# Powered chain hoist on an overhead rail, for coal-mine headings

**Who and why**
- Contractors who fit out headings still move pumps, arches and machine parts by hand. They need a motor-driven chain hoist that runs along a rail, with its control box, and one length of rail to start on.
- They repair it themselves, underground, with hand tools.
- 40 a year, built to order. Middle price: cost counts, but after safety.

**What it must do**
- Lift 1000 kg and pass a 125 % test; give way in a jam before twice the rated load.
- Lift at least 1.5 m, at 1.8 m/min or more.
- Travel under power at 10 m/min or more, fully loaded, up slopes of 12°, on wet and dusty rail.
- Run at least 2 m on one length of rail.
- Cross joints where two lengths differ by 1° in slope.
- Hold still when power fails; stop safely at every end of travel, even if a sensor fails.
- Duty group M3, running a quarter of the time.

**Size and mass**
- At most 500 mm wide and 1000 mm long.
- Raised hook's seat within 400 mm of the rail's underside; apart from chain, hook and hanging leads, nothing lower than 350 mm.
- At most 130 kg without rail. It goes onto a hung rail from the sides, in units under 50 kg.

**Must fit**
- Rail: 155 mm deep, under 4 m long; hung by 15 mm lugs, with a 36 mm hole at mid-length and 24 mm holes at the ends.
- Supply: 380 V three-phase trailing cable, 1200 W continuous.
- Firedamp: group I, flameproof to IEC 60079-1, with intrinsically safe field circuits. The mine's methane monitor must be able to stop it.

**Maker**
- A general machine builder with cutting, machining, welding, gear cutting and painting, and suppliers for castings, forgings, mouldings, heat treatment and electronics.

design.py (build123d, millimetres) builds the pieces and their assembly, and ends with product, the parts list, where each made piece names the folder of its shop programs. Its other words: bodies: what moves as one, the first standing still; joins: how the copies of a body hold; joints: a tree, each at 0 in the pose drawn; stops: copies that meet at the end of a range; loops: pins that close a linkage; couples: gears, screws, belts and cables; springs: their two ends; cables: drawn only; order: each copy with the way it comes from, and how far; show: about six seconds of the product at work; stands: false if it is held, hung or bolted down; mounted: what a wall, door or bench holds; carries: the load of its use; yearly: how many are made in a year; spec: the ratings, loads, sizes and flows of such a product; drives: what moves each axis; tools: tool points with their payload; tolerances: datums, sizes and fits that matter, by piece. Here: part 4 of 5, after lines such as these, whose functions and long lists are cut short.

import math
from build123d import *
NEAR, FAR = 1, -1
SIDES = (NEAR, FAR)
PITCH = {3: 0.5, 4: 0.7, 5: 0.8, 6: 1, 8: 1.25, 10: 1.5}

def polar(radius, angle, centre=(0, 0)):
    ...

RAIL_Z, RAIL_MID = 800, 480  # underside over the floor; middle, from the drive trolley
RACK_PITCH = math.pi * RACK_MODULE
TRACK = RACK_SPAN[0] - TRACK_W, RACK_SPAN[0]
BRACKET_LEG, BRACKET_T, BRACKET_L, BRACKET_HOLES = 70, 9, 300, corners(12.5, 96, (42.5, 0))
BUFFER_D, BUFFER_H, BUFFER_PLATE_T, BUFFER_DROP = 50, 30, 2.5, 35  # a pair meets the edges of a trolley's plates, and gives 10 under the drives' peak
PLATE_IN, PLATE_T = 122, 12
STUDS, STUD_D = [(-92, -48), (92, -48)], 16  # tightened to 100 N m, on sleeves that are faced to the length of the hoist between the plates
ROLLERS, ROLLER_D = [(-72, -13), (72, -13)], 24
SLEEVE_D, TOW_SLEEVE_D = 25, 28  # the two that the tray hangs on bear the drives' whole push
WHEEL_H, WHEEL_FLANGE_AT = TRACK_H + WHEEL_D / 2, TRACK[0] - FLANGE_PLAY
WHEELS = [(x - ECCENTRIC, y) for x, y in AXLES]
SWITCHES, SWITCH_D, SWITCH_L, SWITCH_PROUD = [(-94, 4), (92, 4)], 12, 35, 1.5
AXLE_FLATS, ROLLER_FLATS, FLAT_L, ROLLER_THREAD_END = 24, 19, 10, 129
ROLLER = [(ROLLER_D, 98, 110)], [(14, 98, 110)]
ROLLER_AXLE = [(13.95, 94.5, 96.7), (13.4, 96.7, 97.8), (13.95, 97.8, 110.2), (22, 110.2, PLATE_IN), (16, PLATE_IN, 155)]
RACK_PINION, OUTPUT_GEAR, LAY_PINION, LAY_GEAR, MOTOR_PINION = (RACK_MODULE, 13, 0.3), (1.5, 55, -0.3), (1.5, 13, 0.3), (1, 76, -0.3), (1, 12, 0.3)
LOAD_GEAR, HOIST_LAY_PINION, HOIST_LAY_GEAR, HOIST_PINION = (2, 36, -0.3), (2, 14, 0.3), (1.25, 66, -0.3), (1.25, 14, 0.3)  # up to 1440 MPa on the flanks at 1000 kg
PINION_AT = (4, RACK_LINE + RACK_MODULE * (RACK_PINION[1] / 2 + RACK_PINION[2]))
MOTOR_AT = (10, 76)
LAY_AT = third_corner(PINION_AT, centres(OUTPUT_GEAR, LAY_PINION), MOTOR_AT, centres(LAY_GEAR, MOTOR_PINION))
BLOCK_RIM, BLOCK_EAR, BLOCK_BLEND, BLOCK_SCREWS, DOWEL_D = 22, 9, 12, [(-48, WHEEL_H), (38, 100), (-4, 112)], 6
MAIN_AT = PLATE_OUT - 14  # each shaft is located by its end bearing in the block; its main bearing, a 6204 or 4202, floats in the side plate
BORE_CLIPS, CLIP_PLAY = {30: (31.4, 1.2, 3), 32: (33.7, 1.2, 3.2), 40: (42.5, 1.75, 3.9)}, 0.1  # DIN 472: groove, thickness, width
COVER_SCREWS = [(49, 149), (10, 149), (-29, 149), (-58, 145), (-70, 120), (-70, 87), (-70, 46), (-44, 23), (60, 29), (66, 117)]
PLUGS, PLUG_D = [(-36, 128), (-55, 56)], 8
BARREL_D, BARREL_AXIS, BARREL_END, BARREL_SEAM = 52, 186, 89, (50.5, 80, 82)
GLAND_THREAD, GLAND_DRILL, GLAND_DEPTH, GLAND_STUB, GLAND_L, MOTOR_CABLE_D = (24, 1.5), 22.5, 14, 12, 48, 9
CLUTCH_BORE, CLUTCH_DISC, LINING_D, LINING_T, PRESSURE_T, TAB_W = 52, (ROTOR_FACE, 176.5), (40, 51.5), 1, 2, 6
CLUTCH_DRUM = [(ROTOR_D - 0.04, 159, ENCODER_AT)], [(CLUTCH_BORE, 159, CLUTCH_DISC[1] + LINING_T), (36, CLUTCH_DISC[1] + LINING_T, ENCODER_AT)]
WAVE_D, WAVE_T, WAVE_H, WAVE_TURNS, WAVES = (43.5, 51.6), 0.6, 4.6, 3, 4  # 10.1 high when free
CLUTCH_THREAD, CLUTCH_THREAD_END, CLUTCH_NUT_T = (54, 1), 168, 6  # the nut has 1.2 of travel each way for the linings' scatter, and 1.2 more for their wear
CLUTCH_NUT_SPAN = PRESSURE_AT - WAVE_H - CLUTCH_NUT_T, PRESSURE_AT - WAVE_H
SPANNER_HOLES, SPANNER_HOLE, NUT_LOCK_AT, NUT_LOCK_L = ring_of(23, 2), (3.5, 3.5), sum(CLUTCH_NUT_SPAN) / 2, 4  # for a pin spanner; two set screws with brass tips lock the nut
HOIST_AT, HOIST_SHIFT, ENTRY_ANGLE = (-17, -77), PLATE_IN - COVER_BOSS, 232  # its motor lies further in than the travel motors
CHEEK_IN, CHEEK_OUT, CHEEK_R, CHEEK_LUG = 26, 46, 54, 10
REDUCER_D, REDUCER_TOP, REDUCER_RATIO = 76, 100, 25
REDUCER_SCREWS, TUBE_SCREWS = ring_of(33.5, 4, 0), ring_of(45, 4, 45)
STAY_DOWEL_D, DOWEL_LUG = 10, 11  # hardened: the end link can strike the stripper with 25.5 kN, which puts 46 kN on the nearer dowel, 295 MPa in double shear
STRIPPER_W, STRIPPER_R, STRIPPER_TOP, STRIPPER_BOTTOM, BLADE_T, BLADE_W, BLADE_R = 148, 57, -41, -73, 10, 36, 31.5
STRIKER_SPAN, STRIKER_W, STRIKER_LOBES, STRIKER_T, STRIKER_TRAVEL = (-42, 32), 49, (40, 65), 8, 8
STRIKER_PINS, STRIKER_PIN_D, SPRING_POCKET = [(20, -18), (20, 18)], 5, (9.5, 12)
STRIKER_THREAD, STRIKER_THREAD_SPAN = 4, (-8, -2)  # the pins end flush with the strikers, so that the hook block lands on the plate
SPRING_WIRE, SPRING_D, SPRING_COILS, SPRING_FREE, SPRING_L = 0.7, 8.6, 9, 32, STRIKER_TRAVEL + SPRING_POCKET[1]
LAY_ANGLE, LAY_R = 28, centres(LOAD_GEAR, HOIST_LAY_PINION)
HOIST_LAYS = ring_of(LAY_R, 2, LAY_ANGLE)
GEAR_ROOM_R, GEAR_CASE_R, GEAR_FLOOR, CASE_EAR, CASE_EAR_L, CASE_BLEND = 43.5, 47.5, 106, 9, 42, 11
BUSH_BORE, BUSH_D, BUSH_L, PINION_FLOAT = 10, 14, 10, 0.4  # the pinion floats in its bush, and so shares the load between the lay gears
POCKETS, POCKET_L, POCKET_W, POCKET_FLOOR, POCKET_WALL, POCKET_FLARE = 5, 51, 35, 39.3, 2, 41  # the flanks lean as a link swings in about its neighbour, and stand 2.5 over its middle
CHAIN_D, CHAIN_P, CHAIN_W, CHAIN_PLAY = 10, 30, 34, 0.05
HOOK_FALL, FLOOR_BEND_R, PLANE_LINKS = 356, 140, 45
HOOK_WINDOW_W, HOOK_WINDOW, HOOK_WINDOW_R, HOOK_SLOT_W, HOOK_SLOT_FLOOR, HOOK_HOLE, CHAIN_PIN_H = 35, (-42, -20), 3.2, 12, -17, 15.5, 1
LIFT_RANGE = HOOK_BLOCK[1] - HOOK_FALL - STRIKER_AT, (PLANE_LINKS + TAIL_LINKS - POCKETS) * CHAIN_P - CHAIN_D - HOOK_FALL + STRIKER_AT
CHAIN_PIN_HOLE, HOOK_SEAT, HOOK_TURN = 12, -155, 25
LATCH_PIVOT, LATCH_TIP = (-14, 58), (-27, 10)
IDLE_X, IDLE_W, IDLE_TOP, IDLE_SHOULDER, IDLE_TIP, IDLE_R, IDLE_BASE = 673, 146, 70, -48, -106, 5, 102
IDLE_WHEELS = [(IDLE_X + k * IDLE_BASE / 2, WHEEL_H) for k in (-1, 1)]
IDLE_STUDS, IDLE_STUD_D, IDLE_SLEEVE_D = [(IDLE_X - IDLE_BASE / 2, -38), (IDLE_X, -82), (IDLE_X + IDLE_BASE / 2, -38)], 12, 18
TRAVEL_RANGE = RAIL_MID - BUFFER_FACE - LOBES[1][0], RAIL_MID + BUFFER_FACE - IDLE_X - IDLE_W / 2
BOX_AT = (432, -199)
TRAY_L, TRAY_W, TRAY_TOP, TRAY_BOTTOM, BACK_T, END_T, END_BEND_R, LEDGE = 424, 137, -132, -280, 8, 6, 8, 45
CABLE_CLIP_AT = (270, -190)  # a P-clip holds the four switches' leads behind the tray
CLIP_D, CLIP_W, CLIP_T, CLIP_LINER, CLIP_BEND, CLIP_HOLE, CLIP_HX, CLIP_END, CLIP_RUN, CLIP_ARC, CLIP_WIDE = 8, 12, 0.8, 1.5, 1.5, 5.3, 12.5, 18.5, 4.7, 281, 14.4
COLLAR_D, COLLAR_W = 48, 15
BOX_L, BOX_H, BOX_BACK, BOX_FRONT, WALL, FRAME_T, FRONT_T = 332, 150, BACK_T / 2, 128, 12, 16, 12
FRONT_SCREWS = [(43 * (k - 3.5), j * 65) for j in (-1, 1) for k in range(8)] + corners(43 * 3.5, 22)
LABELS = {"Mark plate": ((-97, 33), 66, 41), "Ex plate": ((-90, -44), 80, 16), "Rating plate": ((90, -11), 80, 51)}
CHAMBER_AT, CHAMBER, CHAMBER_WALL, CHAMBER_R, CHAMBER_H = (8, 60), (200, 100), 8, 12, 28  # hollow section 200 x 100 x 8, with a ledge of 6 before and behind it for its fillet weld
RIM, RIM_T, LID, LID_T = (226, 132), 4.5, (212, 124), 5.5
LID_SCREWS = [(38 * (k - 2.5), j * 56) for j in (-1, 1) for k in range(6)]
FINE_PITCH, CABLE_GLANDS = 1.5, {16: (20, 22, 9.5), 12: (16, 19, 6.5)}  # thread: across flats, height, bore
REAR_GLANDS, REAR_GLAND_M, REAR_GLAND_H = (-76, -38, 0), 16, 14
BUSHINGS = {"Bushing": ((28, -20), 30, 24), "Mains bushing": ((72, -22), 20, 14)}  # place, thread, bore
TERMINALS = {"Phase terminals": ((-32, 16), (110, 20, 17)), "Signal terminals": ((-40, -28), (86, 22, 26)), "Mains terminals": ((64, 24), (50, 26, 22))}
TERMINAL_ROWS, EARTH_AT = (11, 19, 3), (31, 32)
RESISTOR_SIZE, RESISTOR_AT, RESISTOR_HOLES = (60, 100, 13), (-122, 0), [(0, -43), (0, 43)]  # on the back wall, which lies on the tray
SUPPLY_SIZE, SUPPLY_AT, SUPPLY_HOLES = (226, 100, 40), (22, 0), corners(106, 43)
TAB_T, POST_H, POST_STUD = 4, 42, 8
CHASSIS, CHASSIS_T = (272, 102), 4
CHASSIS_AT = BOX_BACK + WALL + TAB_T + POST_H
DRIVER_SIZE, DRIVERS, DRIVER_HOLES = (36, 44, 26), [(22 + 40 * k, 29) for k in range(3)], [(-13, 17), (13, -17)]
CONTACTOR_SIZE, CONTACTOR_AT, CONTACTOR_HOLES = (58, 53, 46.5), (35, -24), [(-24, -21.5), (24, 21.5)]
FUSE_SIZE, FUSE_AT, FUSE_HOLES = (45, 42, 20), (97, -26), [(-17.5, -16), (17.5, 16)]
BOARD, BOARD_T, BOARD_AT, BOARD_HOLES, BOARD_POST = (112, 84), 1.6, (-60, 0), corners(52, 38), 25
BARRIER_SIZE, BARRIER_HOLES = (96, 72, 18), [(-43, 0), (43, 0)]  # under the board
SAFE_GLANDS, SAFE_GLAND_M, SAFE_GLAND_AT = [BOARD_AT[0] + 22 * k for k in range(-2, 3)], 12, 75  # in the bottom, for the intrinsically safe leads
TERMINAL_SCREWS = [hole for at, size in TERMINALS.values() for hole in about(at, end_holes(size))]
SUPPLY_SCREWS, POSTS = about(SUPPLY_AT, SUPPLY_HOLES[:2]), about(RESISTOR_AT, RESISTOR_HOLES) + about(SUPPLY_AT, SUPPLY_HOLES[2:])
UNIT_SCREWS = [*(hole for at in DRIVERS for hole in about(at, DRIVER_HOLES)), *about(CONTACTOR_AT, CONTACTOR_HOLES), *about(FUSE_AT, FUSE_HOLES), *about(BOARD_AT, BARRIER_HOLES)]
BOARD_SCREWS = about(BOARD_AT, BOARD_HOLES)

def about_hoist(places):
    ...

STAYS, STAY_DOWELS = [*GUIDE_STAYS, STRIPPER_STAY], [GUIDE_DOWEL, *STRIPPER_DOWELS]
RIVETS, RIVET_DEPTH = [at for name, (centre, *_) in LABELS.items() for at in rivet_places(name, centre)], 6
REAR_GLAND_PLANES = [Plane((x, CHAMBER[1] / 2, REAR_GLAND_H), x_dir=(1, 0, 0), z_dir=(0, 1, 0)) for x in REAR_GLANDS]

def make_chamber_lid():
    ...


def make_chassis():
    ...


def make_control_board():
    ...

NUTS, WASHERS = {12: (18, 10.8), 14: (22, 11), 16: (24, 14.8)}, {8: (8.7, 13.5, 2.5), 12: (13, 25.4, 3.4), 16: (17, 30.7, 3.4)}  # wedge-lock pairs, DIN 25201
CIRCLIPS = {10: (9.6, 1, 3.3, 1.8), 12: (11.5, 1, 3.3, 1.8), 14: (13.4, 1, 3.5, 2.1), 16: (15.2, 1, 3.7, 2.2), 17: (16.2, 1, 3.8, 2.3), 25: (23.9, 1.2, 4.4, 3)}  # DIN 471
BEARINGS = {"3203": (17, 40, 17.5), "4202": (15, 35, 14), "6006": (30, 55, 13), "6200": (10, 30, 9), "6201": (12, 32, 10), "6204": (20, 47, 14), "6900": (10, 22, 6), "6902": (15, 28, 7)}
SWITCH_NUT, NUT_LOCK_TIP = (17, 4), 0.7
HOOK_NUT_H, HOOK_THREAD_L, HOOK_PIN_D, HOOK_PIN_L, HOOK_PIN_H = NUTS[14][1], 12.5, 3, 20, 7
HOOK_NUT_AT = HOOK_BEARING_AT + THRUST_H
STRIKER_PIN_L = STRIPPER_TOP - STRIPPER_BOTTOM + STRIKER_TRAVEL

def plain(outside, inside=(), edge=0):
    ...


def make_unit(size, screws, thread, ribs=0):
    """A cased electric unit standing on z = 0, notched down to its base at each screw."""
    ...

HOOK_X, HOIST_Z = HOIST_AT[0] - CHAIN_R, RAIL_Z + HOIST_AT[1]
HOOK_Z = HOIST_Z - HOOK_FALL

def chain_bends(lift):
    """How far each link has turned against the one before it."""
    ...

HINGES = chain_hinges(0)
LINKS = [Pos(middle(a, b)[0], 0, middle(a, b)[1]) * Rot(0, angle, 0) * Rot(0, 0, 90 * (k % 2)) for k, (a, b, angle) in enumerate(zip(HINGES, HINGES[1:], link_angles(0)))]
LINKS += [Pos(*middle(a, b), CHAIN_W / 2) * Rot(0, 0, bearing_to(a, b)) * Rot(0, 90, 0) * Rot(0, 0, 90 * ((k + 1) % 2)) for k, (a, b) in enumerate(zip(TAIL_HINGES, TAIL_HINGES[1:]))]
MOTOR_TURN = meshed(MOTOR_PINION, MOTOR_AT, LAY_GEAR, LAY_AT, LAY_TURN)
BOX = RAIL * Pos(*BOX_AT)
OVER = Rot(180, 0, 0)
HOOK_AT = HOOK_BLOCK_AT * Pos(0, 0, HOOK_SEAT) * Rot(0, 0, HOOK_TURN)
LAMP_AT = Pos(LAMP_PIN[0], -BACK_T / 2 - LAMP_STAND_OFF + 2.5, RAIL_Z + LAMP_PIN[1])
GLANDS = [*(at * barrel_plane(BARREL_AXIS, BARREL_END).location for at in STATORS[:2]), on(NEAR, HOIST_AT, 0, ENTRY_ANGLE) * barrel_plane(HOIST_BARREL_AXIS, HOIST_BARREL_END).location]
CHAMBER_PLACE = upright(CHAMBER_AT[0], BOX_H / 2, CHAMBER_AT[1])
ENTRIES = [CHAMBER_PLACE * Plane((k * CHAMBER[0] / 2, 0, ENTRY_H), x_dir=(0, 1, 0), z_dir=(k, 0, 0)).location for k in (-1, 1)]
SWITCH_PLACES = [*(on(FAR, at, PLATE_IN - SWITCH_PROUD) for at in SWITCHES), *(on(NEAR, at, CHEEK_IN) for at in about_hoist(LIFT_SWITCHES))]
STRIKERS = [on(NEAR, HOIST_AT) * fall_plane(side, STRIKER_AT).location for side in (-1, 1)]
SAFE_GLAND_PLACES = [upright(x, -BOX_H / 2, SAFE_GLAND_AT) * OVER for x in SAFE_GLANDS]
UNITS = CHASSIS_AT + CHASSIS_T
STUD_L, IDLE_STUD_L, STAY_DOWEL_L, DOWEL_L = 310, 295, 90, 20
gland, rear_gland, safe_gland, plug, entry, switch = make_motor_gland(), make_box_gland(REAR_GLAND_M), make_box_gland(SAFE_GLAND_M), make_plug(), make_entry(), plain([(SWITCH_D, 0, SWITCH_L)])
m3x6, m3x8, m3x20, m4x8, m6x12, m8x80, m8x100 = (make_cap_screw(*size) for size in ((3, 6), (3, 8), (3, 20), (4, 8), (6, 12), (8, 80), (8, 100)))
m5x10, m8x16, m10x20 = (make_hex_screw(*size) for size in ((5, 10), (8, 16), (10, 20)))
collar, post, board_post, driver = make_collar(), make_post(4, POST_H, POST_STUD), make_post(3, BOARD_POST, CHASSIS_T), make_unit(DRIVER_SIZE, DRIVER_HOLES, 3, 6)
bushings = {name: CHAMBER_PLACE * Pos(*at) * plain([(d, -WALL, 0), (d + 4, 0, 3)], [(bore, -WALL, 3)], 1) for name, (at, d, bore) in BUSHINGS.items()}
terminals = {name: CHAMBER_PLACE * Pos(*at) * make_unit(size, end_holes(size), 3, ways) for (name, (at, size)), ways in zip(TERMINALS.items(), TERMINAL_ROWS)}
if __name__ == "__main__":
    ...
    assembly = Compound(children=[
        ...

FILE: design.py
        CHAMBER_PLACE * Pos(0, 0, CHAMBER_H + RIM_T) * make_chamber_lid(),  # Chamber lid-1
        *[CHAMBER_PLACE * Pos(*at, CHAMBER_H) * OVER * m5x10 for at in LID_SCREWS],  # Lid screw
        *[at * entry for at in ENTRIES],  # Cable entry
        *[CHAMBER_PLACE * plane.location * rear_gland for plane in REAR_GLAND_PLANES],  # Rear gland
        *[at * safe_gland for at in SAFE_GLAND_PLACES],  # Bottom gland
        bushings["Bushing"],  # Bushing-1
        bushings["Mains bushing"],  # Mains bushing-1
        terminals["Phase terminals"],  # Phase terminals-1
        terminals["Signal terminals"],  # Signal terminals-1
        terminals["Mains terminals"],  # Mains terminals-1
        *[CHAMBER_PLACE * Pos(*at, TAB_T) * m3x8 for at in TERMINAL_SCREWS],  # Terminal screw
        CHAMBER_PLACE * Pos(*EARTH_AT) * plain([(10, 0, TAB_T)], [(4.3, 0, TAB_T)]),  # Earth terminal-1
        CHAMBER_PLACE * Pos(*EARTH_AT, TAB_T) * m4x8,  # Earth screw-1
        BOX * Pos(*RESISTOR_AT, BOX_BACK + WALL) * make_unit(RESISTOR_SIZE, RESISTOR_HOLES, 4),  # Braking resistor-1
        BOX * Pos(*SUPPLY_AT, BOX_BACK + WALL) * make_unit(SUPPLY_SIZE, SUPPLY_HOLES, 4, 12),  # Power supply-1
        *[BOX * Pos(*at, BOX_BACK + WALL + TAB_T) * m4x8 for at in SUPPLY_SCREWS],  # Supply screw with thread lock
        *[BOX * Pos(*at, BOX_BACK + WALL + TAB_T) * post for at in POSTS],  # Chassis post
        BOX * Pos(0, 0, CHASSIS_AT) * make_chassis(),  # Chassis-1
        *[BOX * Pos(*at, UNITS) * m4x8 for at in POSTS],  # Chassis screw
        *[BOX * Pos(*at, UNITS) * driver for at in DRIVERS],  # Servo drive
        BOX * Pos(*CONTACTOR_AT, UNITS) * make_unit(CONTACTOR_SIZE, CONTACTOR_HOLES, 3, 4),  # Contactor-1
        BOX * Pos(*FUSE_AT, UNITS) * make_unit(FUSE_SIZE, FUSE_HOLES, 3, 3),  # Fuse holder-1
        BOX * Pos(*BOARD_AT, UNITS) * make_unit(BARRIER_SIZE, BARRIER_HOLES, 3),  # Barrier-1
        *[BOX * Pos(*at, UNITS + TAB_T) * m3x8 for at in UNIT_SCREWS],  # Unit screw
        *[BOX * Pos(*at, UNITS) * board_post for at in BOARD_SCREWS],  # Board post
        BOX * Pos(*BOARD_AT, UNITS + BOARD_POST) * make_control_board(),  # Control board-1
        *[BOX * Pos(*at, UNITS + BOARD_POST + BOARD_T) * m3x6 for at in BOARD_SCREWS],  # Board screw
    ])


YELLOW, GREY, BLUE, RUST, STEEL = "#d8d400 paint", "#a9a9a9 paint", "#bfd3da paint", "#7b4330 paint", "blackened steel"
S235, S355, ALLOY, GEAR_STEEL = "mild steel S235", "structural steel S355", "alloy steel 42CrMo4", "case-hardening steel 16MnCr5"
MOTOR = "frameless torque motor 100 x 15, bore 62, 48 V, 2.4 N m, 2200 rpm, Hall sensors"
REDUCER = f"two-stage planetary reducer 76 mm, {REDUCER_RATIO} to 1, 80 N m, keyed input shaft 9"
BUFFER = f"steel-faced rubber buffer {BUFFER_D} x {BUFFER_H} M10, 380 N/mm"
P_CLIP = f"P-clip {CLIP_D} mm, band {CLIP_W} wide, rubber-lined steel, M5"
MOTOR_NM, MOTOR_RPM, TRAVEL_RPM = 2.4, 2200, 1700  # the travel drives are held to the speed that the supply bears at full pull
TRAVEL_RATIO = LAY_GEAR[1] / MOTOR_PINION[1] * OUTPUT_GEAR[1] / LAY_PINION[1]
HOIST_RATIO = REDUCER_RATIO * HOIST_LAY_GEAR[1] / HOIST_PINION[1] * LOAD_GEAR[1] / HOIST_LAY_PINION[1]
TRAVEL_A_TURN, CHAIN_A_TURN = RACK_PITCH * RACK_PINION[1], 2 * POCKETS * CHAIN_P
TRAVEL_N_PER_NM = 2 * 0.93 * TRAVEL_RATIO * 2000 * math.pi / TRAVEL_A_TURN  # both motors, after losses
HOIST_NM = 0.86 * HOIST_RATIO * MOTOR_NM  # at the chain wheel, after losses
X, Y, Z = [1, 0, 0], [0, 1, 0], [0, 0, 1]
LEFT, FRONT, DOWN = [-1, 0, 0], [0, -1, 0], [0, 0, -1]
ENTRY_WAY, KEY_WAY, PLUG_WAY = ([polar(1, angle)[0], 0, polar(1, angle)[1]] for angle in (ENTRY_ANGLE, MOTOR_TURN, LAY_ANGLE - 90))
FALL_TOP = [HOOK_X, 0, HOIST_Z + STRIPPER_TOP - 2]  # where the load fall enters the stripper


def made(name, material, finish, **more):
    return {name: {"folder": name.lower().replace(" ", "_").replace("-", "_"), "material": material, "finish": finish, **more}}


def bought(names, what, material="steel", finish="zinc steel", grams=None, **more):
    """One bought part or unit; names and grams may list its several pieces."""
    names, grams = ([names], [grams]) if isinstance(names, str) else (names, grams or [None] * len(names))
    return {name: {"bought": what, "material": material, "finish": finish, **({"grams": g} if g else {}), **more} for name, g in zip(names, grams)}


def thread(male, d, pitch, start, end, at=(0, 0)):
    return {"male": male, "d": d, "pitch": pitch, "from": [*at, start], "to": [*at, end]}


def n(name, *numbers):
    return [f"{name}-{k}" for k in numbers]


def upto(name, last, first=1):
    return n(name, *range(first, last + 1))


def rings_of(name, *numbers):
    return n(f"{name} inner", *numbers) + n(f"{name} outer", *numbers)


def world(at, out=0):
    return [at[0], -out, RAIL_Z + at[1]]


def hinge(name, on_body, at, axis=Y, **more):
    return {"name": name, "type": "hinge", "on": on_body, "moves": name, "at": at, "axis": axis, **more}


def put(copies, way=None, travel=40):
    copies = [copies] if isinstance(copies, str) else copies
    return {"put": copies, "from": way, "travel": travel} if way else {"put": copies}


def group(name, *steps):
    return {"group": name, "steps": list(steps)}


CIRCLIP_NAMES = {"Wheel circlip": 17, "Roller circlip": 14, "Output circlip": 16, "Pinion circlip": 12, "Lay shaft circlip": 10, "Lay gear circlip": 12, "Load gear circlip": 25, "Chain pin circlip": 12}
SEALED_BEARINGS = {"Wheel bearing": ("3203", [30, 66]), "Pinion bearing": ("6204", [34, 72]), "Pinion end bearing": ("6201", [11, 26]), "Lay bearing": ("4202", [23, 48]), "Lay end bearing": ("6200", [9, 23]),
                   "Main bearing": ("6006", [42, 78]), "Front bearing": ("6902", [5.5, 10.5]), "Rear bearing": ("6900", [3, 6.5])}
BORE_CLIP_NAMES = {"Wheel bearing ring": 40, "Pinion end ring": 32, "Lay end ring": 30}
# Screws are of class 8.8, the axle screws 10.9; those without a wedge-lock washer go in with medium thread lock
SCREWS = {"Bracket screw": "ISO4017 M10x20", "Filler screw": "ISO10642 M4x16", "Axle screw": "ISO4017 M10x20", "Block screw": "ISO4762 M8x80", "Housing screw": "ISO10642 M4x12", "Brake screw": "ISO4762 M3x20", "Barrel screw": "ISO10642 M8x30", "Reducer screw": "ISO10642 M5x30",
          "Stay screw": "ISO4762 M8x80", "Gear case screw": "ISO4762 M8x100", "Foot screw with thread lock": "ISO4017 M8x16", "Ear screw": "ISO4017 M8x16", "Terminal screw": "ISO4762 M3x8",
          "Earth screw": "ISO4762 M4x8", "Cable clip screw": "ISO7380 M5x8", "Supply screw with thread lock": "ISO4762 M4x8", "Chassis screw": "ISO4762 M4x8", "Unit screw": "ISO4762 M3x8", "Board screw": "ISO4762 M3x6",
          "Dowel": f"ISO2338 {DOWEL_D}x{DOWEL_L}", "Frame stud": f"ROD M{STUD_D}x{STUD_L}", "Frame nut": f"ISO4032 M{STUD_D}"}
LOCK_WASHERS = {"Block washer": (8, "zinc steel"), "Frame washer": (STUD_D, "zinc steel"), "Idle washer": (IDLE_STUD_D, YELLOW)}

pieces = {
    **made("Lower flange", S355, GREY), **made("Web", S355, GREY), **made("Top flange", S355, GREY), **made("Rack", S355, GREY), **made("Track strip", S355, GREY),
    **made("Lug", S355, GREY), **made("End lug", S355, GREY), **made("Buffer bracket", S355, GREY), **made("Notch filler", S355, GREY),
    **made("Near side plate", S355, YELLOW), **made("Far side plate", S355, YELLOW), **made("Idle plate", S355, YELLOW),
    **made("Wheel", ALLOY, GREY), "Idle wheel": {"folder": "wheel", "material": ALLOY, "finish": YELLOW},
    **made("Wheel axle", ALLOY, YELLOW), **made("Idle axle", ALLOY, YELLOW),
    **made("Anti-lift roller", "phosphor bronze", "bronze"), **made("Roller axle", ALLOY, "zinc steel", threads=[thread(True, STUD_D, 2, ROLLER_THREAD_END, ROLLER_AXLE[-1][2])]), **made("Spacer sleeve", S355, "zinc steel"), **made("Idle sleeve", S355, YELLOW),
    **made("Front tow sleeve", S355, "zinc steel"), **made("Rear tow sleeve", S355, YELLOW),
    **made("Near bearing block", S355, YELLOW), **made("Far bearing block", S355, YELLOW), **made("Near gear cover", S355, YELLOW), **made("Far gear cover", S355, YELLOW),
    **made("Motor housing", S355, YELLOW), **made("Cable barrel", S355, YELLOW), **made("Brake cap", S355, YELLOW), **made("Cable boss", S355, YELLOW),
    **made("Rotor shaft", ALLOY, "steel"), **made("Clutch shaft", ALLOY, "steel"), **made("Pressure ring", S235, "steel"), **made("Hoist barrel", S355, YELLOW),
    **made("Clutch drum", ALLOY, "steel", threads=[thread(False, *CLUTCH_THREAD, CLUTCH_DRUM[0][0][1], CLUTCH_THREAD_END)]), **made("Clutch nut", S355, "steel", threads=[thread(True, *CLUTCH_THREAD, *CLUTCH_NUT_SPAN)]),
    **made("Near cheek", S355, YELLOW), **made("Far cheek", S355, YELLOW), **made("Chain guide", S355, STEEL), **made("Stripper", ALLOY, STEEL), **made("Hoist gear case", S355, YELLOW),
    **made("Hook striker", S355, STEEL), **made("Slack striker", S355, STEEL), **made("Striker spring", "stainless steel 304", "stainless steel"),
    **{k: v for name in ("Rack pinion", "Output gear", "Lay shaft", "Lay gear", "Motor pinion", "Chain wheel", "Load gear", "Hoist lay shaft", "Hoist lay gear", "Pinion shaft") for k, v in made(name, GEAR_STEEL, "steel").items()},
    **made("Hook block", ALLOY, RUST), **made("Chain pin", ALLOY, STEEL),
    **made("Tray back", S355, YELLOW), **made("Tray end", S235, YELLOW), **made("Gusset", S235, YELLOW),
    **{k: v for name in ("Box back", "Box top", "Box bottom", "Box side", "Box frame", "Box foot", "Box ear", "Cover rest", "Front cover", "Terminal chamber", "Chamber rim", "Chamber lid") for k, v in made(name, S235, BLUE).items()},
    **made("Mark plate", "brass C260", "#c0452e paint"), **made("Ex plate", "brass C260", "#c02a26 paint"), **made("Rating plate", "stainless steel 304", "stainless steel"),
    **made("Chassis", "aluminium 5052-H32", "aluminium"), **made("Control board", "FR4", "green"),
    **{name: {"bought": size} for name, size in SCREWS.items()},
    "Cover screw": {"bought": "ISO7380 M4x30", "finish": YELLOW}, "Brake cap screw": {"bought": "ISO7380 M5x25", "finish": YELLOW}, "Front screw": {"bought": "ISO4762 M6x12", "finish": STEEL},
    "Lid screw": {"bought": "ISO4017 M5x10", "finish": BLUE},
    "Idle stud": {"bought": f"ROD M{IDLE_STUD_D}x{IDLE_STUD_L}", "finish": YELLOW}, "Idle nut": {"bought": f"ISO4032 M{IDLE_STUD_D}", "finish": YELLOW}, "Idle axle screw": {"bought": "ISO7380 M10x20", "finish": YELLOW},
    **{k: v for name, (d, finish) in LOCK_WASHERS.items() for k, v in bought(name, "wedge-lock washer pair DIN 25201 M{}, {} x {} x {}".format(d, *WASHERS[d]), finish=finish).items()},
    **bought("Key", "parallel key DIN6885 A 3 x 3 x 10, steel C45", "steel C45", "steel", 0.66),
    **{k: v for name, (size, grams) in SEALED_BEARINGS.items() for k, v in bought(
        [f"{name} inner", f"{name} outer"], "{}ball bearing {}-2RS, {} x {} x {}".format("double-row " * (size[0] in "34"), size, *BEARINGS[size]), "bearing steel 100Cr6", "steel", grams).items()},
    **{k: v for name, d in CIRCLIP_NAMES.items() for k, v in bought(name, f"shaft circlip DIN 471 {d} x {CIRCLIPS[d][1]}", "spring steel", STEEL, flexible=True).items()},
    **{k: v for name, d in BORE_CLIP_NAMES.items() for k, v in bought(name, f"bore circlip DIN 472 {d} x {BORE_CLIPS[d][1]}", "spring steel", STEEL, flexible=True).items()},
    **bought(["Needle cage", "Needle cup"], "closed needle bearing BK1812, 18 x 24 x 12", "bearing steel 100Cr6", "steel", [6.75, 8.25]),
    **bought(["Thrust bearing seat", "Thrust bearing balls", "Thrust bearing top"], "thrust ball bearing 51102, 15 x 28 x 9", "bearing steel 100Cr6", "steel", [8.9, 6, 9.1]),
    **bought("Thrust washer", "bronze thrust washer 18 x 30", "bronze", "bronze"), **bought("Pinion bush", f"sintered bronze bush {BUSH_BORE} x {BUSH_D} x {BUSH_L}", "sintered bronze", "bronze", 5),
    **bought("Clutch lining", "woven friction ring {} x {} x {}, friction 0.3".format(*LINING_D, LINING_T), "bakelite", "brown plastic"),
    **bought("Clutch spring", f"crest-to-crest wave spring {WAVE_D[0]} x {WAVE_D[1]} x {WAVE_T}, {WAVE_TURNS} turns of {WAVES} waves, 40 N/mm, 220 N at {WAVE_H} high", "spring steel", STEEL, flexible=True),
    **bought("Clutch set screw", f"set screw with brass tip M3 x {NUT_LOCK_L}, socket 1.5", finish=STEEL, grams=0.14, threads=[thread(True, 3, 0.5, NUT_LOCK_TIP, NUT_LOCK_L)]),
    **bought("Stay dowel", f"hardened dowel pin {STAY_DOWEL_D} m6 x {STAY_DOWEL_L}, steel, ISO 8734", "hardened steel, 60 HRC", "steel", 55),
    **bought("Striker pin", f"shoulder screw {STRIKER_PIN_D} x {STRIKER_PIN_L}, M{STRIKER_THREAD}, ISO 7379, 12.9", "alloy steel", STEEL, threads=[thread(True, STRIKER_THREAD, PITCH[STRIKER_THREAD], *STRIKER_THREAD_SPAN[::-1])]),
    **bought("Stator", MOTOR, "laminated silicon steel", "steel", 255), **bought("Stator winding", MOTOR, "copper, potted", "copper", 75), **bought("Magnet ring", MOTOR, "steel ring with neodymium magnets", "nickel", 177),
    **bought(["Brake body", "Brake disc"], "slim spring-applied servo brake 4 N m, 24 V, bore 12, 62 x 20", grams=[300, 35]),
    **bought(["Encoder ring", "Encoder reader"], "off-axis encoder kit: pole ring 32 x 12 x 3 and read head, 5 V, 4096 steps", finish="black plastic", grams=[14, 2]),
    **bought("Reducer case", REDUCER, finish=STEEL, grams=1250, threads=[thread(False, 5, 0.8, CHEEK_OUT, CHEEK_OUT + 14, at) for at in REDUCER_SCREWS]),
    **bought(["Reducer sun", "Reducer key", "Reducer carrier"], REDUCER, finish="steel", grams=[60, 0.66, 290]),
    **bought("Chain link", "calibrated load chain 10 x 30, grade 80, breaks at 126 kN, link of one welded length", finish=RUST, grams=66),
    **bought("End link", "enlarged end link 13 x 39, grade 80, welded into the chain by its maker", finish=RUST),
    **bought("Hook", "forged shank hook 1 t with spring latch", "alloy steel", RUST, threads=[thread(True, 14, 1.5, HOOK_NUT_AT, HOOK_NUT_AT + HOOK_THREAD_L)]),
    **bought("Hook latch", "forged shank hook 1 t with spring latch", finish=STEEL),
    **bought("Hook nut", "hexagon nut ISO 8673 M14 x 1.5, class 10, cross-drilled", finish=STEEL, threads=[thread(False, 14, 1.5, 0, HOOK_NUT_H)]),
    **bought("Hook pin", f"slotted spring pin ISO 8752 {HOOK_PIN_D} x {HOOK_PIN_L}, heavy duty, 6.32 kN", "spring steel", STEEL, 0.66, flexible=True),
    **bought("Buffer plate", BUFFER, threads=[thread(True, 10, 1.5, 0, -BRACKET_T)]), **bought("Buffer", BUFFER, "rubber", "black rubber"), **bought("Buffer face", BUFFER),
    **bought("Collar", f"clamp collar {TOW_SLEEVE_D} x {COLLAR_D} x {COLLAR_W}"),
    **bought("Cable clip", P_CLIP, "zinc steel", grams=4.9), **bought("Cable clip liner", P_CLIP, "rubber", "black rubber", 0.9, flexible=True),
    **bought("Grease plug", "short screw plug M8 x 1 x 3.5", finish=YELLOW, threads=[thread(True, PLUG_D, 1, 0, -3.5)]),
    **bought("Cable gland", "flameproof cable gland M24 x 1.5 with bend relief", "brass", YELLOW, 120, threads=[thread(True, *GLAND_THREAD, 0, -GLAND_STUB)]),
    **bought("Cable entry", "flameproof weld-in cable entry 22 with bolted gland and sealing ring, for one cable 9 to 12", S235, BLUE),
    **{k: v for name, d in (("Rear gland", REAR_GLAND_M), ("Bottom gland", SAFE_GLAND_M)) for k, v in bought(name, f"flameproof cable gland M{d} x {FINE_PITCH}", "brass", "nickel", threads=[thread(True, d, FINE_PITCH, 0, -WALL)]).items()},
    **{k: v for name, (_, d, _) in BUSHINGS.items() for k, v in bought(name, f"flameproof potted line bushing M{d} x {FINE_PITCH}", "brass", "brass", threads=[thread(True, d, FINE_PITCH, 0, -WALL)]).items()},
    **bought("Limit switch", "intrinsically safe inductive limit switch (NAMUR, Ex ia I) M12 x 1, 35 long, 8.2 V, range 5 mm", "stainless steel", "stainless steel", 20, threads=[thread(True, SWITCH_D, 1, 0, SWITCH_L)]),
    **bought("Switch nut", "lock nut M12 x 1, 17 across flats, 4 high", "stainless steel", "stainless steel", threads=[thread(False, SWITCH_D, 1, 0, SWITCH_NUT[1])]),
    **bought("Lamp pin", "shoulder screw 8 x 9 M6 with a wide head", finish=YELLOW, threads=[thread(True, 6, 1, 0, -BACK_T)]),
    **bought("Lamp", "flameproof LED mine lamp 24 V 5 W with guard", "stainless steel", "#6d6d6a paint", 200), **bought("Lamp glass", "flameproof LED mine lamp 24 V 5 W with guard", "glass", "clear", 40),
    **bought("Drive rivet", "hammer drive rivet 2 x 6, spiral knurled"),
    **bought("Braking resistor", "flat aluminium-clad braking resistor 4.7 ohm, 200 W on a heat sink, with thermal cut-out", "aluminium", "aluminium", 150),
    **bought("Phase terminals", "barrier terminal strip 300 V 30 A, 11 ways", "PA6", "grey plastic", 60), **bought("Signal terminals", "double-deck terminal block 160 V 8 A, 38 ways", "PA6", "grey plastic", 50),
    **bought("Mains terminals", "covered terminal block 690 V 20 A, 3 ways", "PA6", "grey plastic", 40), **bought("Earth terminal", "earth ring terminal M4 with its clamp washer", "brass", "brass"),
    **bought("Power supply", "conduction-cooled power supply 380 V to 48 V 1000 W, auxiliary 24 V 3 A", "aluminium", "aluminium", 1700),

    **bought("Servo drive", "brushless servo drive 48 V, 15 A, 35 A peak, 24 V logic supply, Hall and encoder inputs, CAN, braking chopper, brake contact, limit inputs, safe torque off", "aluminium", "black plastic", 90),
    **bought("Contactor", "miniature contactor 3-pole 500 V 9 A with one auxiliary contact, 24 V coil", "PA6", "grey plastic", 180), **bought("Fuse holder", "covered 3-pole fuse block with fuses 6.3 x 32, 500 V 6 A", "PA6", "white plastic", 45),
    **bought("Barrier", "isolating switch amplifier [Ex ia] I, 12 channels and a stop relay of 3 A, 24 V, 8.2 V 8 mA to the field", "PA6", "blue plastic", 120),
    **bought("Chassis post", f"hexagon standoff M4 x {POST_H}, male and female", threads=[thread(True, 4, 0.7, 0, -POST_STUD), thread(False, 4, 0.7, POST_H, POST_H - 7.2)]),
    **bought("Board post", f"hexagon standoff M3 x {BOARD_POST}, male and female", "brass", "brass", threads=[thread(True, 3, 0.5, 0, -CHASSIS_T), thread(False, 3, 0.5, BOARD_POST, BOARD_POST - 5.4)]),
}

bodies = {"rail": ["Lower flange-1"], "trolley": [], "tray": [], "idle trolley": []}
joins, joints, couples, springs, order, ROLLING = [], [], [], [], [], []
LIFT_ON = 14  # a side is raised so far to pass its wheels over the teeth


def join(how, first, *others):
    joins.extend([first, other, how] for other in others)


def bearing(name, number, seat, shaft, seat_body, shaft_body):
    """A ring is pressed where its seat or shaft is named, and slides on where that is None."""
    for ring, partner, body in zip(rings_of(name, number), (shaft, seat), (shaft_body, seat_body)):
        bodies[body].append(ring)
        if partner:
            join("press", ring, partner)


def gears(follower, driver, teeth, driver_teeth, *between):
    couples.append({"follows": follower, "drive": driver, "ratio": -driver_teeth / teeth, "between": list(between)})


def wheel_set(number, copy, axle_copy, name, frame, at, side):
    """One wheel on its axle; gives the steps that build it and push it into its seat."""
    clip, ring, inward = f"Wheel circlip-{number}", f"Wheel bearing ring-{number}", [0, side, 0]
    bodies[name] = [copy, ring]
    bodies[frame] += [axle_copy, clip]
    bearing("Wheel bearing", number, copy, axle_copy, name, frame)
    join("snap", clip, axle_copy)
    join("snap", ring, copy)
    joints.append(hinge(name, frame, world(at, side * sum(TRACK) / 2)))
    ROLLING.append(name)
    return [group(name, put(copy), put(rings_of("Wheel bearing", number), inward), put(ring, inward, 10), put(axle_copy, [0, -side, 0], 50), put(clip, inward, 10)), put(f"@{name}", inward, 80)]


def motor(number, name, shell, socket, radial, shaft, magnet_seat, inward):
    """One motor; gives the steps that fit out its shell and those that finish its rotor. The rotor slides into both its seats, with the brake held open by 24 V."""
    screws, stator_set = upto("Brake screw", 3 * number, 3 * number - 2), [f"Stator-{number}", *n("Stator winding", 2 * number - 1, 2 * number)]
    bodies[name] = [shaft, *(f"{piece}-{number}" for piece in ("Magnet ring", "Brake disc", "Encoder ring"))]
    bodies["trolley"] += [shell, socket, *screws, *stator_set, *(f"{piece}-{number}" for piece in ("Brake body", "Encoder reader", "Cable gland"))]
    bearing("Front bearing", number, None, shaft, "trolley", name)
    bearing("Rear bearing", number, shell, None, "trolley", name)
    join("weld", shell, socket)  # all round, pressure-tight
    join("glue", shaft, f"Encoder ring-{number}")
    join("glue", magnet_seat, f"Magnet ring-{number}")
    join("glue", f"Stator-{number}", shell)
    join("glue", f"Encoder reader-{number}", f"Brake body-{number}")
    fit_out = [put(shell), put(socket, radial), put(rings_of("Rear bearing", number), inward, 60), put([f"Brake body-{number}", f"Brake disc-{number}"], inward, 60), put(screws, inward, 70),
               put(f"Encoder reader-{number}", inward), put(stator_set, inward), put(f"Cable gland-{number}", radial)]
    return fit_out, [put(f"Magnet ring-{number}", inward), put(f"Encoder ring-{number}", [-v for v in inward]), put(rings_of("Front bearing", number), inward)]


# The rail is welded, then gets its buffers
RAIL_STRIPS = ("Rack", "Track strip")
join("weld", "Lower flange-1", "Web-1", *(copy for name in RAIL_STRIPS for copy in upto(name, 2)))  # fillets on the web, plug welds under racks and track strips, a groove weld along each rack's outer edge
join("weld", "Top flange-1", "Web-1", "Lug-1", *upto("End lug", 2))
order += [put("Lower flange-1"), put("Web-1", Z), *(put(upto(name, 2), Z) for name in RAIL_STRIPS), put("Top flange-1", Z), put(["Lug-1", *upto("End lug", 2)], Z),
          put(upto("Buffer bracket", 2), DOWN), put(upto("Bracket screw", 2 * len(BRACKET_HOLES)), DOWN),
          *(step for k, way in enumerate((LEFT, X), 1) for step in (put(f"Notch filler-{k}", way), put(n("Filler screw", 2 * k - 1, 2 * k), way))),
          *(put([f"Buffer plate-{k}", f"Buffer-{k}", f"Buffer face-{k}"], way) for k, way in enumerate((X, X, LEFT, LEFT), 1))]
joints += [{"name": "travel", "type": "slide", "on": "rail", "moves": "trolley", "at": world(PINION_AT), "axis": X, "range": list(TRAVEL_RANGE)},
           {"name": "idle travel", "type": "slide", "on": "rail", "moves": "idle trolley", "at": world((IDLE_X, WHEEL_H)), "axis": X, "range": list(TRAVEL_RANGE)},
           hinge("tray", "trolley", world(STUDS[1]), range=[-10, 10])]
stops = [{"joint": "travel", "at": at, "between": between} for at, between in zip(TRAVEL_RANGE, (["Near side plate-1", "Buffer face-1"], ["Idle plate-1", "Buffer face-4"]))]

# The two sides of the drive trolley
for i, (side, hand) in enumerate(zip(SIDES, ("near", "far")), 1):
    out, inward, two = [0, -side, 0], [0, side, 0], (2 * i - 1, 2 * i)
    plate, cover, pinion, lay, rotor = f"{hand.title()} side plate-1", f"{hand.title()} gear cover-1", f"{hand} pinion", f"{hand} lay shaft", f"{hand} rotor"
    block_screws, housing_screws, cover_screws = upto("Block screw", 3 * i, 3 * i - 2), upto("Housing screw", 6 * i, 6 * i - 5), upto("Cover screw", len(COVER_SCREWS) * i, len(COVER_SCREWS) * (i - 1) + 1)
    block, block_washers, cover_dowels, axle_screws = f"{hand.title()} bearing block-1", upto("Block washer", 3 * i, 3 * i - 2), n("Dowel", *two), n("Axle screw", *two)
    end_rings = [f"Pinion end ring-{i}", f"Lay end ring-{i}"]
    bodies["trolley"] += [plate, cover, block, *end_rings, *block_washers, *block_screws, *axle_screws, *housing_screws, *cover_screws, *cover_dowels, *n("Grease plug", *two)]
    bodies[pinion] = [f"{piece}-{i}" for piece in ("Rack pinion", "Output gear", "Output circlip", "Pinion circlip")]
    bodies[lay] = [f"{piece}-{i}" for piece in ("Lay shaft", "Lay gear", "Lay shaft circlip", "Lay gear circlip")]
    for name, shaft, body in (("Pinion", f"Rack pinion-{i}", pinion), ("Lay", f"Lay shaft-{i}", lay)):
        bearing(f"{name} bearing", i, None, shaft, "trolley", body)
        bearing(f"{name} end bearing", i, block, shaft, "trolley", body)
    join("snap", block, *end_rings)
    fit_out, rotor_steps = motor(i, rotor, f"Motor housing-{i}", f"Cable barrel-{i}", X, f"Rotor shaft-{i}", f"Rotor shaft-{i}", inward)
    bodies[rotor] += [f"Motor pinion-{i}", f"Key-{i}"]
    join("press", f"Motor pinion-{i}", f"Rotor shaft-{i}")
    join("press", plate, *cover_dowels)
    join("snap", f"Rack pinion-{i}", f"Output circlip-{i}", f"Pinion circlip-{i}")
    join("snap", f"Lay shaft-{i}", f"Lay shaft circlip-{i}", f"Lay gear circlip-{i}")
    joints += [hinge(pinion, "trolley", world(PINION_AT, side * MAIN_AT)), hinge(lay, "trolley", world(LAY_AT, side * MAIN_AT)), hinge(rotor, "trolley", world(MOTOR_AT, side * BARREL_AXIS))]
    couples.append({"follows": pinion, "drive": "travel", "ratio": 360 / TRAVEL_A_TURN, "between": [f"Rack pinion-{i}", f"Rack-{i}"]})
    gears(lay, pinion, LAY_PINION[1], OUTPUT_GEAR[1], f"Lay shaft-{i}", f"Output gear-{i}")
    gears(rotor, lay, MOTOR_PINION[1], LAY_GEAR[1], f"Motor pinion-{i}", f"Lay gear-{i}")
    order += [group(
        f"{hand} side", put(plate), put(cover_dowels, out),
        group(f"{hand} block", put(block), *(put(rings_of(f"{name} end bearing", i), inward) for name in ("Pinion", "Lay")), put(end_rings, inward, 10),
              group(pinion, put(f"Rack pinion-{i}"), put(rings_of("Pinion bearing", i), out)), put(f"@{pinion}", out, 80), put(f"Pinion circlip-{i}", inward, 10),
              group(lay, put(f"Lay shaft-{i}"), put(rings_of("Lay bearing", i), inward, 80)), put(f"@{lay}", out, 80), put(f"Lay shaft circlip-{i}", inward, 10)),
        put(f"@{hand} block", inward), put(block_washers, inward), put(block_screws, inward, 90),
        *(step for k, at, end in zip(two, WHEELS, ("left", "right")) for step in wheel_set(k, f"Wheel-{k}", f"Wheel axle-{k}", f"{hand} {end} wheel", "trolley", at, side)),
        put(axle_screws, out),  # tightened once each axle is turned to give 1.0 of backlash on a short length of rail
        put(f"Output gear-{i}", out), put(f"Output circlip-{i}", out, 15), put(f"Lay gear-{i}", out), put(f"Lay gear circlip-{i}", out, 15),
        group(f"{hand} motor", *fit_out,
              group(rotor, put(f"Rotor shaft-{i}"), *rotor_steps, group(f"{hand} motor pinion", put(f"Motor pinion-{i}"), put(f"Key-{i}", KEY_WAY, 10)), put(f"@{hand} motor pinion", inward)), put(f"@{rotor}", inward, 70),
              group(f"{hand} cover", put(cover), put(n("Grease plug", *two), out)), put(f"@{hand} cover", inward), put(housing_screws, inward)),
        put(f"@{hand} motor", out), put(cover_screws, out), *([put(upto("Limit switch", 2), out), put(upto("Switch nut", 2), out)] if side == FAR else []))]

# The hoist
bodies["trolley"] += ["Hoist barrel-1", "Reducer case-1", "Near cheek-1", "Far cheek-1", "Chain guide-1", "Stripper-1", "Hoist gear case-1", "Pinion bush-1", "Grease plug-5", *upto("Brake cap screw", 6), *upto("Dowel", 8, 5),
                      *upto("Stay screw", len(STAYS)), *upto("Stay dowel", len(STAY_DOWELS)),
                      *(copy for piece in ("Barrel screw", "Reducer screw", "Gear case screw", "Needle cup", "Thrust washer", "Limit switch", "Switch nut", "Striker spring") for copy in upto(piece, 4))]
bodies["chain wheel"] = ["Chain wheel-1", "Load gear-1", "Load gear circlip-1"]
bodies["pinion shaft"] = ["Pinion shaft-1", "Reducer carrier-1"]
fit_out, rotor_steps = motor(3, "hoist rotor", "Brake cap-1", "Cable boss-1", ENTRY_WAY, "Clutch shaft-1", "Clutch drum-1", Y)
bodies["hoist rotor"] += ["Reducer sun-1", "Reducer key-1", "Clutch drum-1", *upto("Clutch lining", 2), "Pressure ring-1", "Clutch spring-1", "Clutch nut-1", *upto("Clutch set screw", 2)]  # the clutch is drawn as it grips
join("glue", "Clutch drum-1", "Clutch lining-1")
join("glue", "Pressure ring-1", "Clutch lining-2")
for k in (1, 2):
    bearing("Main bearing", k, None, "Chain wheel-1", "trolley", "chain wheel")  # pressed onto the bare wheel by the inner ring; the cheeks go on by hand
join("press", "Far cheek-1", *upto("Stay dowel", len(STAY_DOWELS)), *n("Dowel", 5, 6), *n("Needle cup", 1, 3))
join("press", "Hoist gear case-1", "Pinion bush-1", *n("Needle cup", 2, 4))
join("snap", "Chain wheel-1", "Load gear circlip-1")
join("press", "Far side plate-1", *n("Dowel", 7, 8))
joints += [hinge("chain wheel", "trolley", world(HOIST_AT), FRONT, range=[lift * 360 / CHAIN_A_TURN for lift in LIFT_RANGE]), hinge("pinion shaft", "trolley", world(HOIST_AT, -GEAR_FLOOR), FRONT), hinge("hoist rotor", "trolley", world(HOIST_AT, PLATE_IN), FRONT),
           {"name": "lift", "type": "cord", "on": "trolley", "moves": "load fall", "at": FALL_TOP, "axis": DOWN, "range": list(LIFT_RANGE)}]
couples.append({"follows": "lift", "drive": "chain wheel", "ratio": CHAIN_A_TURN / 360, "drum": "Chain wheel-1"})
for k, at in enumerate(about_hoist(HOIST_LAYS), 1):
    bodies[f"hoist lay shaft {k}"] = [f"Hoist lay shaft-{k}", f"Hoist lay gear-{k}", *n("Needle cage", 2 * k - 1, 2 * k)]  # the cages turn more slowly than their shaft
    joints.append(hinge(f"hoist lay shaft {k}", "trolley", world(at, -75), FRONT))
    gears(f"hoist lay shaft {k}", "chain wheel", HOIST_LAY_PINION[1], LOAD_GEAR[1], f"Hoist lay shaft-{k}", "Load gear-1")
gears("pinion shaft", "hoist lay shaft 1", HOIST_PINION[1], HOIST_LAY_GEAR[1], "Pinion shaft-1", "Hoist lay gear-1")
couples.append({"follows": "hoist rotor", "drive": "pinion shaft", "ratio": REDUCER_RATIO, "between": ["Reducer sun-1", "Reducer carrier-1"], "unit": True})
STRIKER_COPIES = ["Hook striker-1", "Slack striker-1"]
for k, (name, striker, at) in enumerate(zip(("upper limit", "lower limit"), STRIKER_COPIES, STRIKERS), 1):
    bodies[name] = [striker, *n("Striker pin", 2 * k - 1, 2 * k)]
    joints.append({"name": name, "type": "slide", "on": "trolley", "moves": name, "at": list((at * Pos(STRIKER_PINS[0][0], 0, STRIKER_T + SPRING_L)).position), "axis": Z, "range": [0, STRIKER_TRAVEL]})
    stops += [{"joint": name, "at": 0, "between": [f"Striker pin-{2 * k}", "Stripper-1"]}, {"joint": name, "at": STRIKER_TRAVEL, "between": [striker, "Stripper-1"]}]
    springs += [{"copy": f"Striker spring-{j}", "from": [name, list((at * Pos(*hole, STRIKER_T)).position)], "to": ["trolley", list((at * Pos(*hole, STRIKER_T + SPRING_L)).position)]} for j, hole in enumerate(STRIKER_PINS, 2 * k - 1)]
order += [
    group("hoist", put("Far cheek-1"), put(n("Dowel", 5, 6), Y), *(put([f"Needle cup-{k}", f"Needle cage-{k}"], Y) for k in (1, 3)),
          group("chain wheel", put("Chain wheel-1"), put(rings_of("Main bearing", 1), FRONT), put(rings_of("Main bearing", 2), Y, 60)), put("@chain wheel", FRONT, 120), put("Chain guide-1", FRONT, 80),
          group("stripper", put("Stripper-1"), put(upto("Striker spring", 4), DOWN), put(STRIKER_COPIES, DOWN), put(upto("Striker pin", 4), Z, 60)), put("@stripper", DOWN, 60),
          group("near cheek", put("Near cheek-1"), put(["Reducer case-1", "Reducer sun-1", "Reducer key-1", "Reducer carrier-1"], FRONT), put(upto("Reducer screw", 4), Y), put("Hoist barrel-1", FRONT, 90), put(upto("Barrel screw", 4), Y)),
          put("@near cheek", FRONT), put(upto("Stay dowel", len(STAY_DOWELS)), Y, 100), put(upto("Stay screw", len(STAYS)), Y, 100), put(n("Limit switch", 3, 4), FRONT), put(n("Switch nut", 3, 4), FRONT),
          group("hoist rotor", put("Clutch drum-1"), put("Clutch lining-1", Y), put("Clutch shaft-1", Y, 60), group("pressure ring", put("Pressure ring-1"), put("Clutch lining-2", FRONT)), put("@pressure ring", Y),
                put("Clutch spring-1", Y), put("Clutch nut-1", Y), *rotor_steps,
                put("Clutch set screw-1", DOWN, 10), put("Clutch set screw-2", Z, 10)),  # with thread lock, once the nut is set on the torque rig
          put("@hoist rotor", FRONT, 60),
          put(n("Thrust washer", 1, 3), Y, 50), put("Load gear-1", Y, 50), put("Load gear circlip-1", Y, 15),
          put(upto("Hoist lay shaft", 2), Y, 60),  # timed: both slots lie on the line between the shafts, so that one setting bar drops into both; a tooth out turns a slot by 26 degrees
          put("Pinion shaft-1", Y, 190), put(upto("Hoist lay gear", 2), Y),  # each with its hole on the line of the slots
          put(n("Thrust washer", 2, 4), Y), group("gear case", put("Hoist gear case-1"), put("Grease plug-5", PLUG_WAY), *(put([f"Needle cup-{k}", f"Needle cage-{k}"], FRONT, 80) for k in (2, 4)), put("Pinion bush-1", FRONT, 80)), put("@gear case", Y, 80)),
    {"put": ["@near side"], "path": [[0, 0, LIFT_ON], [0, -120, 0]]}, put("@hoist", Y, 300),
    group("brake cap", *fit_out), put("@brake cap", FRONT, 60), put(upto("Brake cap screw", 6), FRONT),
    {"put": ["@far side"], "path": [[0, 0, LIFT_ON], [0, 120, 0]]}, put(n("Dowel", 7, 8), Y), put(upto("Gear case screw", 4), Y, 120)]

# The idle trolley's two sides
for i, (side, hand) in enumerate(zip(SIDES, ("near", "far")), 1):
    steps = [step for k, at, end in zip((2 * i - 1, 2 * i), IDLE_WHEELS, ("left", "right")) for step in wheel_set(k + 4, f"Idle wheel-{k}", f"Idle axle-{k}", f"{hand} {end} idle wheel", "idle trolley", at, side)]
    order += [group(f"{hand} idle side", put(f"Idle plate-{i}"), *steps, put(n("Idle axle screw", 2 * i - 1, 2 * i), [0, -side, 0])), {"put": [f"@{hand} idle side"], "path": [[0, 0, LIFT_ON], [0, -120 * side, 0]]}]
bodies["idle trolley"] += [*upto("Idle plate", 2), *upto("Idle axle screw", 4), *upto("Idle sleeve", 2), "Rear tow sleeve-1", *upto("Idle stud", 3), *upto("Idle washer", 6), *upto("Idle nut", 6), *n("Collar", 2, 4)]

# The control box and its tray
WELDED = ["Box back-1", "Box top-1", "Box bottom-1", "Box frame-1", "Terminal chamber-1", "Chamber rim-1", *(copy for piece in ("Box side", "Box foot", "Box ear", "Cover rest") for copy in upto(piece, 2))]
COUNTS = {"Tray back": 1, "Tray end": 2, "Gusset": 2, "Lamp pin": 1, "Foot screw with thread lock": 4, "Ear screw": 2, "Front cover": 1, "Front screw": len(FRONT_SCREWS), **dict.fromkeys(LABELS, 1), "Drive rivet": len(RIVETS), "Chamber lid": 1,
          "Lid screw": len(LID_SCREWS), "Cable entry": 2, "Rear gland": len(REAR_GLANDS), "Bottom gland": len(SAFE_GLANDS), **dict.fromkeys([*BUSHINGS, *TERMINALS], 1), "Terminal screw": len(TERMINAL_SCREWS), "Earth terminal": 1, "Earth screw": 1,
          "Braking resistor": 1, "Power supply": 1, "Supply screw with thread lock": len(SUPPLY_SCREWS), "Chassis post": len(POSTS), "Chassis": 1, "Chassis screw": len(POSTS), "Servo drive": 3, "Contactor": 1, "Fuse holder": 1, "Barrier": 1,
          "Unit screw": len(UNIT_SCREWS), "Board post": 4, "Control board": 1, "Board screw": 4, "Cable clip": 1, "Cable clip liner": 1, "Cable clip screw": 1}


def every(*names):
    return [copy for name in names for copy in upto(name, COUNTS[name])]


bodies["tray"] += WELDED + every(*COUNTS)
join("weld", "Box back-1", "Box top-1", "Box bottom-1", *upto("Box side", 2))  # all round, pressure-tight, and dressed flush where the box lies on the tray
join("weld", "Box frame-1", "Box top-1", "Box bottom-1", *upto("Box side", 2), *upto("Cover rest", 2))  # all round; the top seam and the frame's edge are dressed flush before the chamber goes on
join("weld", "Terminal chamber-1", "Box top-1", "Box frame-1", "Chamber rim-1", *every("Cable entry"))  # one closed fillet round its foot, over top and frame, before the frame is faced
for k in (1, 2):
    join("weld", f"Box side-{k}", "Box top-1", "Box bottom-1", f"Box foot-{k}", f"Box ear-{k}")
    join("weld", f"Tray end-{k}", "Tray back-1", f"Gusset-{k}")
    join("weld", f"Gusset-{k}", "Tray back-1")
join("press", "Front cover-1", *every("Drive rivet"))
join("clamp", "Front tow sleeve-1", *n("Collar", 1, 3))
join("clamp", "Rear tow sleeve-1", *n("Collar", 2, 4))
order += [
    group("box", put("Box back-1"), put("Box side-1", LEFT), put("Box side-2", X), put("Box bottom-1", DOWN), put("Box top-1", Z), put("Box frame-1", FRONT),
          put(["Box foot-1", "Box ear-1"], LEFT), put(["Box foot-2", "Box ear-2"], X),
          group("chamber", put("Terminal chamber-1"), put("Cable entry-1", LEFT), put("Cable entry-2", X), put("Chamber rim-1", Z)), put("@chamber", Z), put(upto("Cover rest", 2), DOWN),
          {"put": ["Braking resistor-1"], "path": [[20, 0, 0], [0, -120, 0]]}, put("Power supply-1", FRONT, 120), put(every("Supply screw with thread lock", "Chassis post"), FRONT, 120),
          group("chassis", put("Chassis-1"), put(every("Servo drive", "Contactor", "Fuse holder", "Barrier", "Board post"), FRONT), put(every("Unit screw"), FRONT, 50), put("Control board-1", FRONT), put(every("Board screw"), FRONT)),
          put("@chassis", FRONT, 80), put(every("Chassis screw"), FRONT, 80), put(every(*BUSHINGS, *TERMINALS, "Earth terminal"), Z, 50), put(every("Terminal screw", "Earth screw"), Z, 50),
          put(every("Rear gland"), Y), put(every("Bottom gland"), DOWN),
          put("Chamber lid-1", Z), *({"put": every("Lid screw")[k:k + len(LID_SCREWS) // 2], "path": [[0, 0, -12], [0, way, 0]]} for k, way in ((0, -40), (len(LID_SCREWS) // 2, 40))),
          group("front", put("Front cover-1"), put(every(*LABELS), FRONT), put(every("Drive rivet"), FRONT)), put("@front", FRONT), put(every("Front screw"), FRONT)),
    group("tray", put("Tray back-1"), put(every("Tray end"), FRONT), put(every("Gusset"), FRONT), put("@box", FRONT, 160), put(every("Foot screw with thread lock"), DOWN), put(every("Ear screw"), FRONT, 140),
          put(every("Cable clip", "Cable clip liner"), Y), put("Cable clip screw-1", Y), put(["Front tow sleeve-1", "Rear tow sleeve-1"], Y, 260), put(n("Collar", 1, 2), FRONT, 130), put(n("Collar", 3, 4), Y, 130)),
    put(["Spacer sleeve-1", "Idle sleeve-1"], LEFT, 60), put("Idle sleeve-2", DOWN), put("@tray", DOWN, 200),
    put([*upto("Frame stud", 2), *upto("Idle stud", 3)], FRONT, 330)]

# Anti-lift rollers, and the nuts of both trolleys
bodies["trolley"] += ["Spacer sleeve-1", "Front tow sleeve-1", *upto("Frame stud", 2), *upto("Frame washer", 8), *upto("Frame nut", 8), *n("Collar", 1, 3), *upto("Roller axle", 4), *upto("Roller circlip", 4)]
for k, (side, at) in enumerate([(side, at) for side in SIDES for at in ROLLERS], 1):
    bodies[f"roller {k}"] = [f"Anti-lift roller-{k}"]
    joints.append(hinge(f"roller {k}", "trolley", world(at, side * sum(ROLLER[0][0][1:]) / 2)))
    join("snap", f"Roller axle-{k}", f"Roller circlip-{k}")
    order += [group(f"roller {k}", put(f"Roller axle-{k}"), put(f"Anti-lift roller-{k}", [0, side, 0]), put(f"Roller circlip-{k}", [0, side, 0], 10)),
              {"put": [f"@roller {k}"], "path": [[0, 36 * side, 0], [math.copysign(70, at[0]), 0, 0]]}]
for piece in ("washer", "nut"):
    order += [put(n(f"Frame {piece}", 1, 2, 5, 6) + upto(f"Idle {piece}", 3), FRONT), put(n(f"Frame {piece}", 3, 4, 7, 8) + upto(f"Idle {piece}", 6, 4), Y)]

SHOW_LOW, SHOW_HIGH, SHOW_STEP, SHOW_TRAVEL = 30, -165, 15, 1250
BENDS = {lift: chain_bends(lift) for lift in range(SHOW_HIGH, SHOW_LOW + 1, SHOW_STEP)}
BENDING = [k for k in range(PLANE_LINKS) if any(abs(bends[k]) > 0.001 for bends in BENDS.values())]
bodies["hook block"], bodies["load fall"], carrier_body = ["Hook block-1", "Chain pin-1", "Chain pin circlip-1", "Thrust bearing seat-1"], ["Chain link-1"], "load fall"
joints.append(hinge("hook block", "load fall", [HOOK_X, 0, HOOK_Z + CHAIN_PIN_H], slack=True))
for k in range(1, len(LINKS)):
    if k in BENDING:
        joints.append(hinge(f"link {k + 1}", carrier_body, [HINGES[k][0], 0, HINGES[k][1]], slack=True, **({"limp": True, "range": [-40, 40]} if HINGES[k][1] > HOIST_Z / 2 else {})))
        carrier_body = f"link {k + 1}"
    else:
        join("linked", f"Chain link-{k}", f"Chain link-{k + 1}")
    bodies.setdefault(carrier_body, []).append(f"Chain link-{k + 1}")
bodies[carrier_body].append("End link-1")
join("linked", f"Chain link-{len(LINKS)}", "End link-1")
join("press", "Hook-1", "Hook pin-1")
bodies.update({"thrust balls": ["Thrust bearing balls-1"], "hook swivel": ["Hook-1", "Hook nut-1", "Hook pin-1", "Thrust bearing top-1"], "hook latch": ["Hook latch-1"], "lamp": ["Lamp-1", "Lamp glass-1"]})
join("snap", "Chain pin-1", "Chain pin circlip-1")
joints += [*(hinge(name, "hook block", [HOOK_X, 0, HOOK_Z + HOOK_WINDOW[0]], Z) for name in ("hook swivel", "thrust balls")),
           hinge("hook latch", "hook swivel", list((HOOK_AT * Pos(LATCH_PIVOT[0], 0, LATCH_PIVOT[1])).position), [*polar(1, HOOK_TURN - 90), 0], range=[0, 35], holds_by=["Hook latch-1", "Hook-1"]),  # the hook's own spring shuts it, and is not drawn
           hinge("lamp", "tray", list(LAMP_AT.position), range=[-15, 15], slack=True)]
order += [*({"put": [*upto("Chain link", len(LINKS)), "End link-1"][k::2], "in_place": "threaded"} for k in (0, 1)),
          group("hook", put("Hook block-1"), put(["Thrust bearing seat-1", "Thrust bearing balls-1", "Thrust bearing top-1"], FRONT), put("Hook nut-1", FRONT), put(["Hook-1", "Hook latch-1"], DOWN, 50),
                put("Hook pin-1", [*polar(1, HOOK_TURN - 90), 0])),
          put("@hook", DOWN), put("Chain pin-1", FRONT, 50), put("Chain pin circlip-1", Y, 10), put(["Lamp-1", "Lamp glass-1"], FRONT, 60), put("Lamp pin-1", FRONT)]


def hoisting(start, end):
    step = SHOW_STEP if end > start else -SHOW_STEP
    return [{"move": {"chain wheel": lift * 360 / CHAIN_A_TURN, **{f"link {k + 1}": round(BENDS[lift][k], 2) for k in BENDING}}, "seconds": 0.12, "steady": True} for lift in range(start + step, end + step, step)]


def cable(d, way, body="tray", leaves=None, finish="grey rubber"):
    """A cable along the corners of its way, bent at four diameters; leaves: the body that it starts on."""
    points, through = [Vector(*at) for at in way], []
    for k, here in enumerate(points):
        ways = [(b - a).normalized() for a, b in zip(points[max(k - 1, 0):], points[max(k, 1):k + 2])]
        back = 4 * d * math.tan(math.radians(ways[0].get_angle(ways[-1])) / 2)
        for sign, heading in zip((-1, 1), ways):
            through.append([leaves[0] if leaves and k < leaves[1] else body, [round(v, 2) for v in here + heading * sign * back], [round(v, 3) for v in heading]])
    return {"d": d, "finish": finish, "through": through}


def placed(place, *points):
    return [tuple((place * Pos(*at)).position) for at in points]


def railwise(*points):
    return [(x, y, RAIL_Z + z) for x, y, z in points]


def in_chamber(*points):
    return placed(CHAMBER_PLACE, *points)


def from_gland(k, free):
    return placed(GLANDS[k], (0, 0, -GLAND_STUB), (0, 0, GLAND_L + free))


def into_rear_gland(k, behind, start):
    """Along the back of the terminal chamber, and through one gland to the phase terminals."""
    y = CHAMBER[1] / 2 + behind
    return in_chamber((start, y, REAR_GLAND_H), (REAR_GLANDS[k], y, REAR_GLAND_H), (REAR_GLANDS[k], PHASE_FACES[1], REAR_GLAND_H))


def in_box(d, finish, *way):
    return cable(d, placed(BOX, *way), finish=finish)


def through_bushing(finish, start, at, *below):
    """A loom from a terminal block down through a bushing; below are its further corners in the box, the first of them straight under that place."""
    x, forward = CHAMBER_AT[0] + at[0], CHAMBER_AT[1] - at[1]
    return cable(3, in_chamber(start, (*at, start[2])) + placed(BOX, (x, below[0], forward), *below[1:]), finish=finish)


def switch_lead(k, *free):
    """From a limit switch through the clip, and under the tray up into its own gland and the barrier."""
    behind, height, x = CLIP_PLACES[k][0], CLIP_PLACES[k][1], BOX_AT[0] + SAFE_GLANDS[k]
    way = [(CABLE_CLIP_AT[0] - 30, behind, height), (x, behind, height), (x, behind, UNDER_TRAY), (x, -SAFE_GLAND_AT, UNDER_TRAY), (x, -SAFE_GLAND_AT, BOX_AT[1] - BARRIER_SIZE[1] / 2)]
    return cable(3, placed(SWITCH_PLACES[k], (0, 0, SWITCH_L), (0, 0, SWITCH_L + 20)) + railwise(*free, *way), leaves=("trolley", 3), finish="blue plastic")
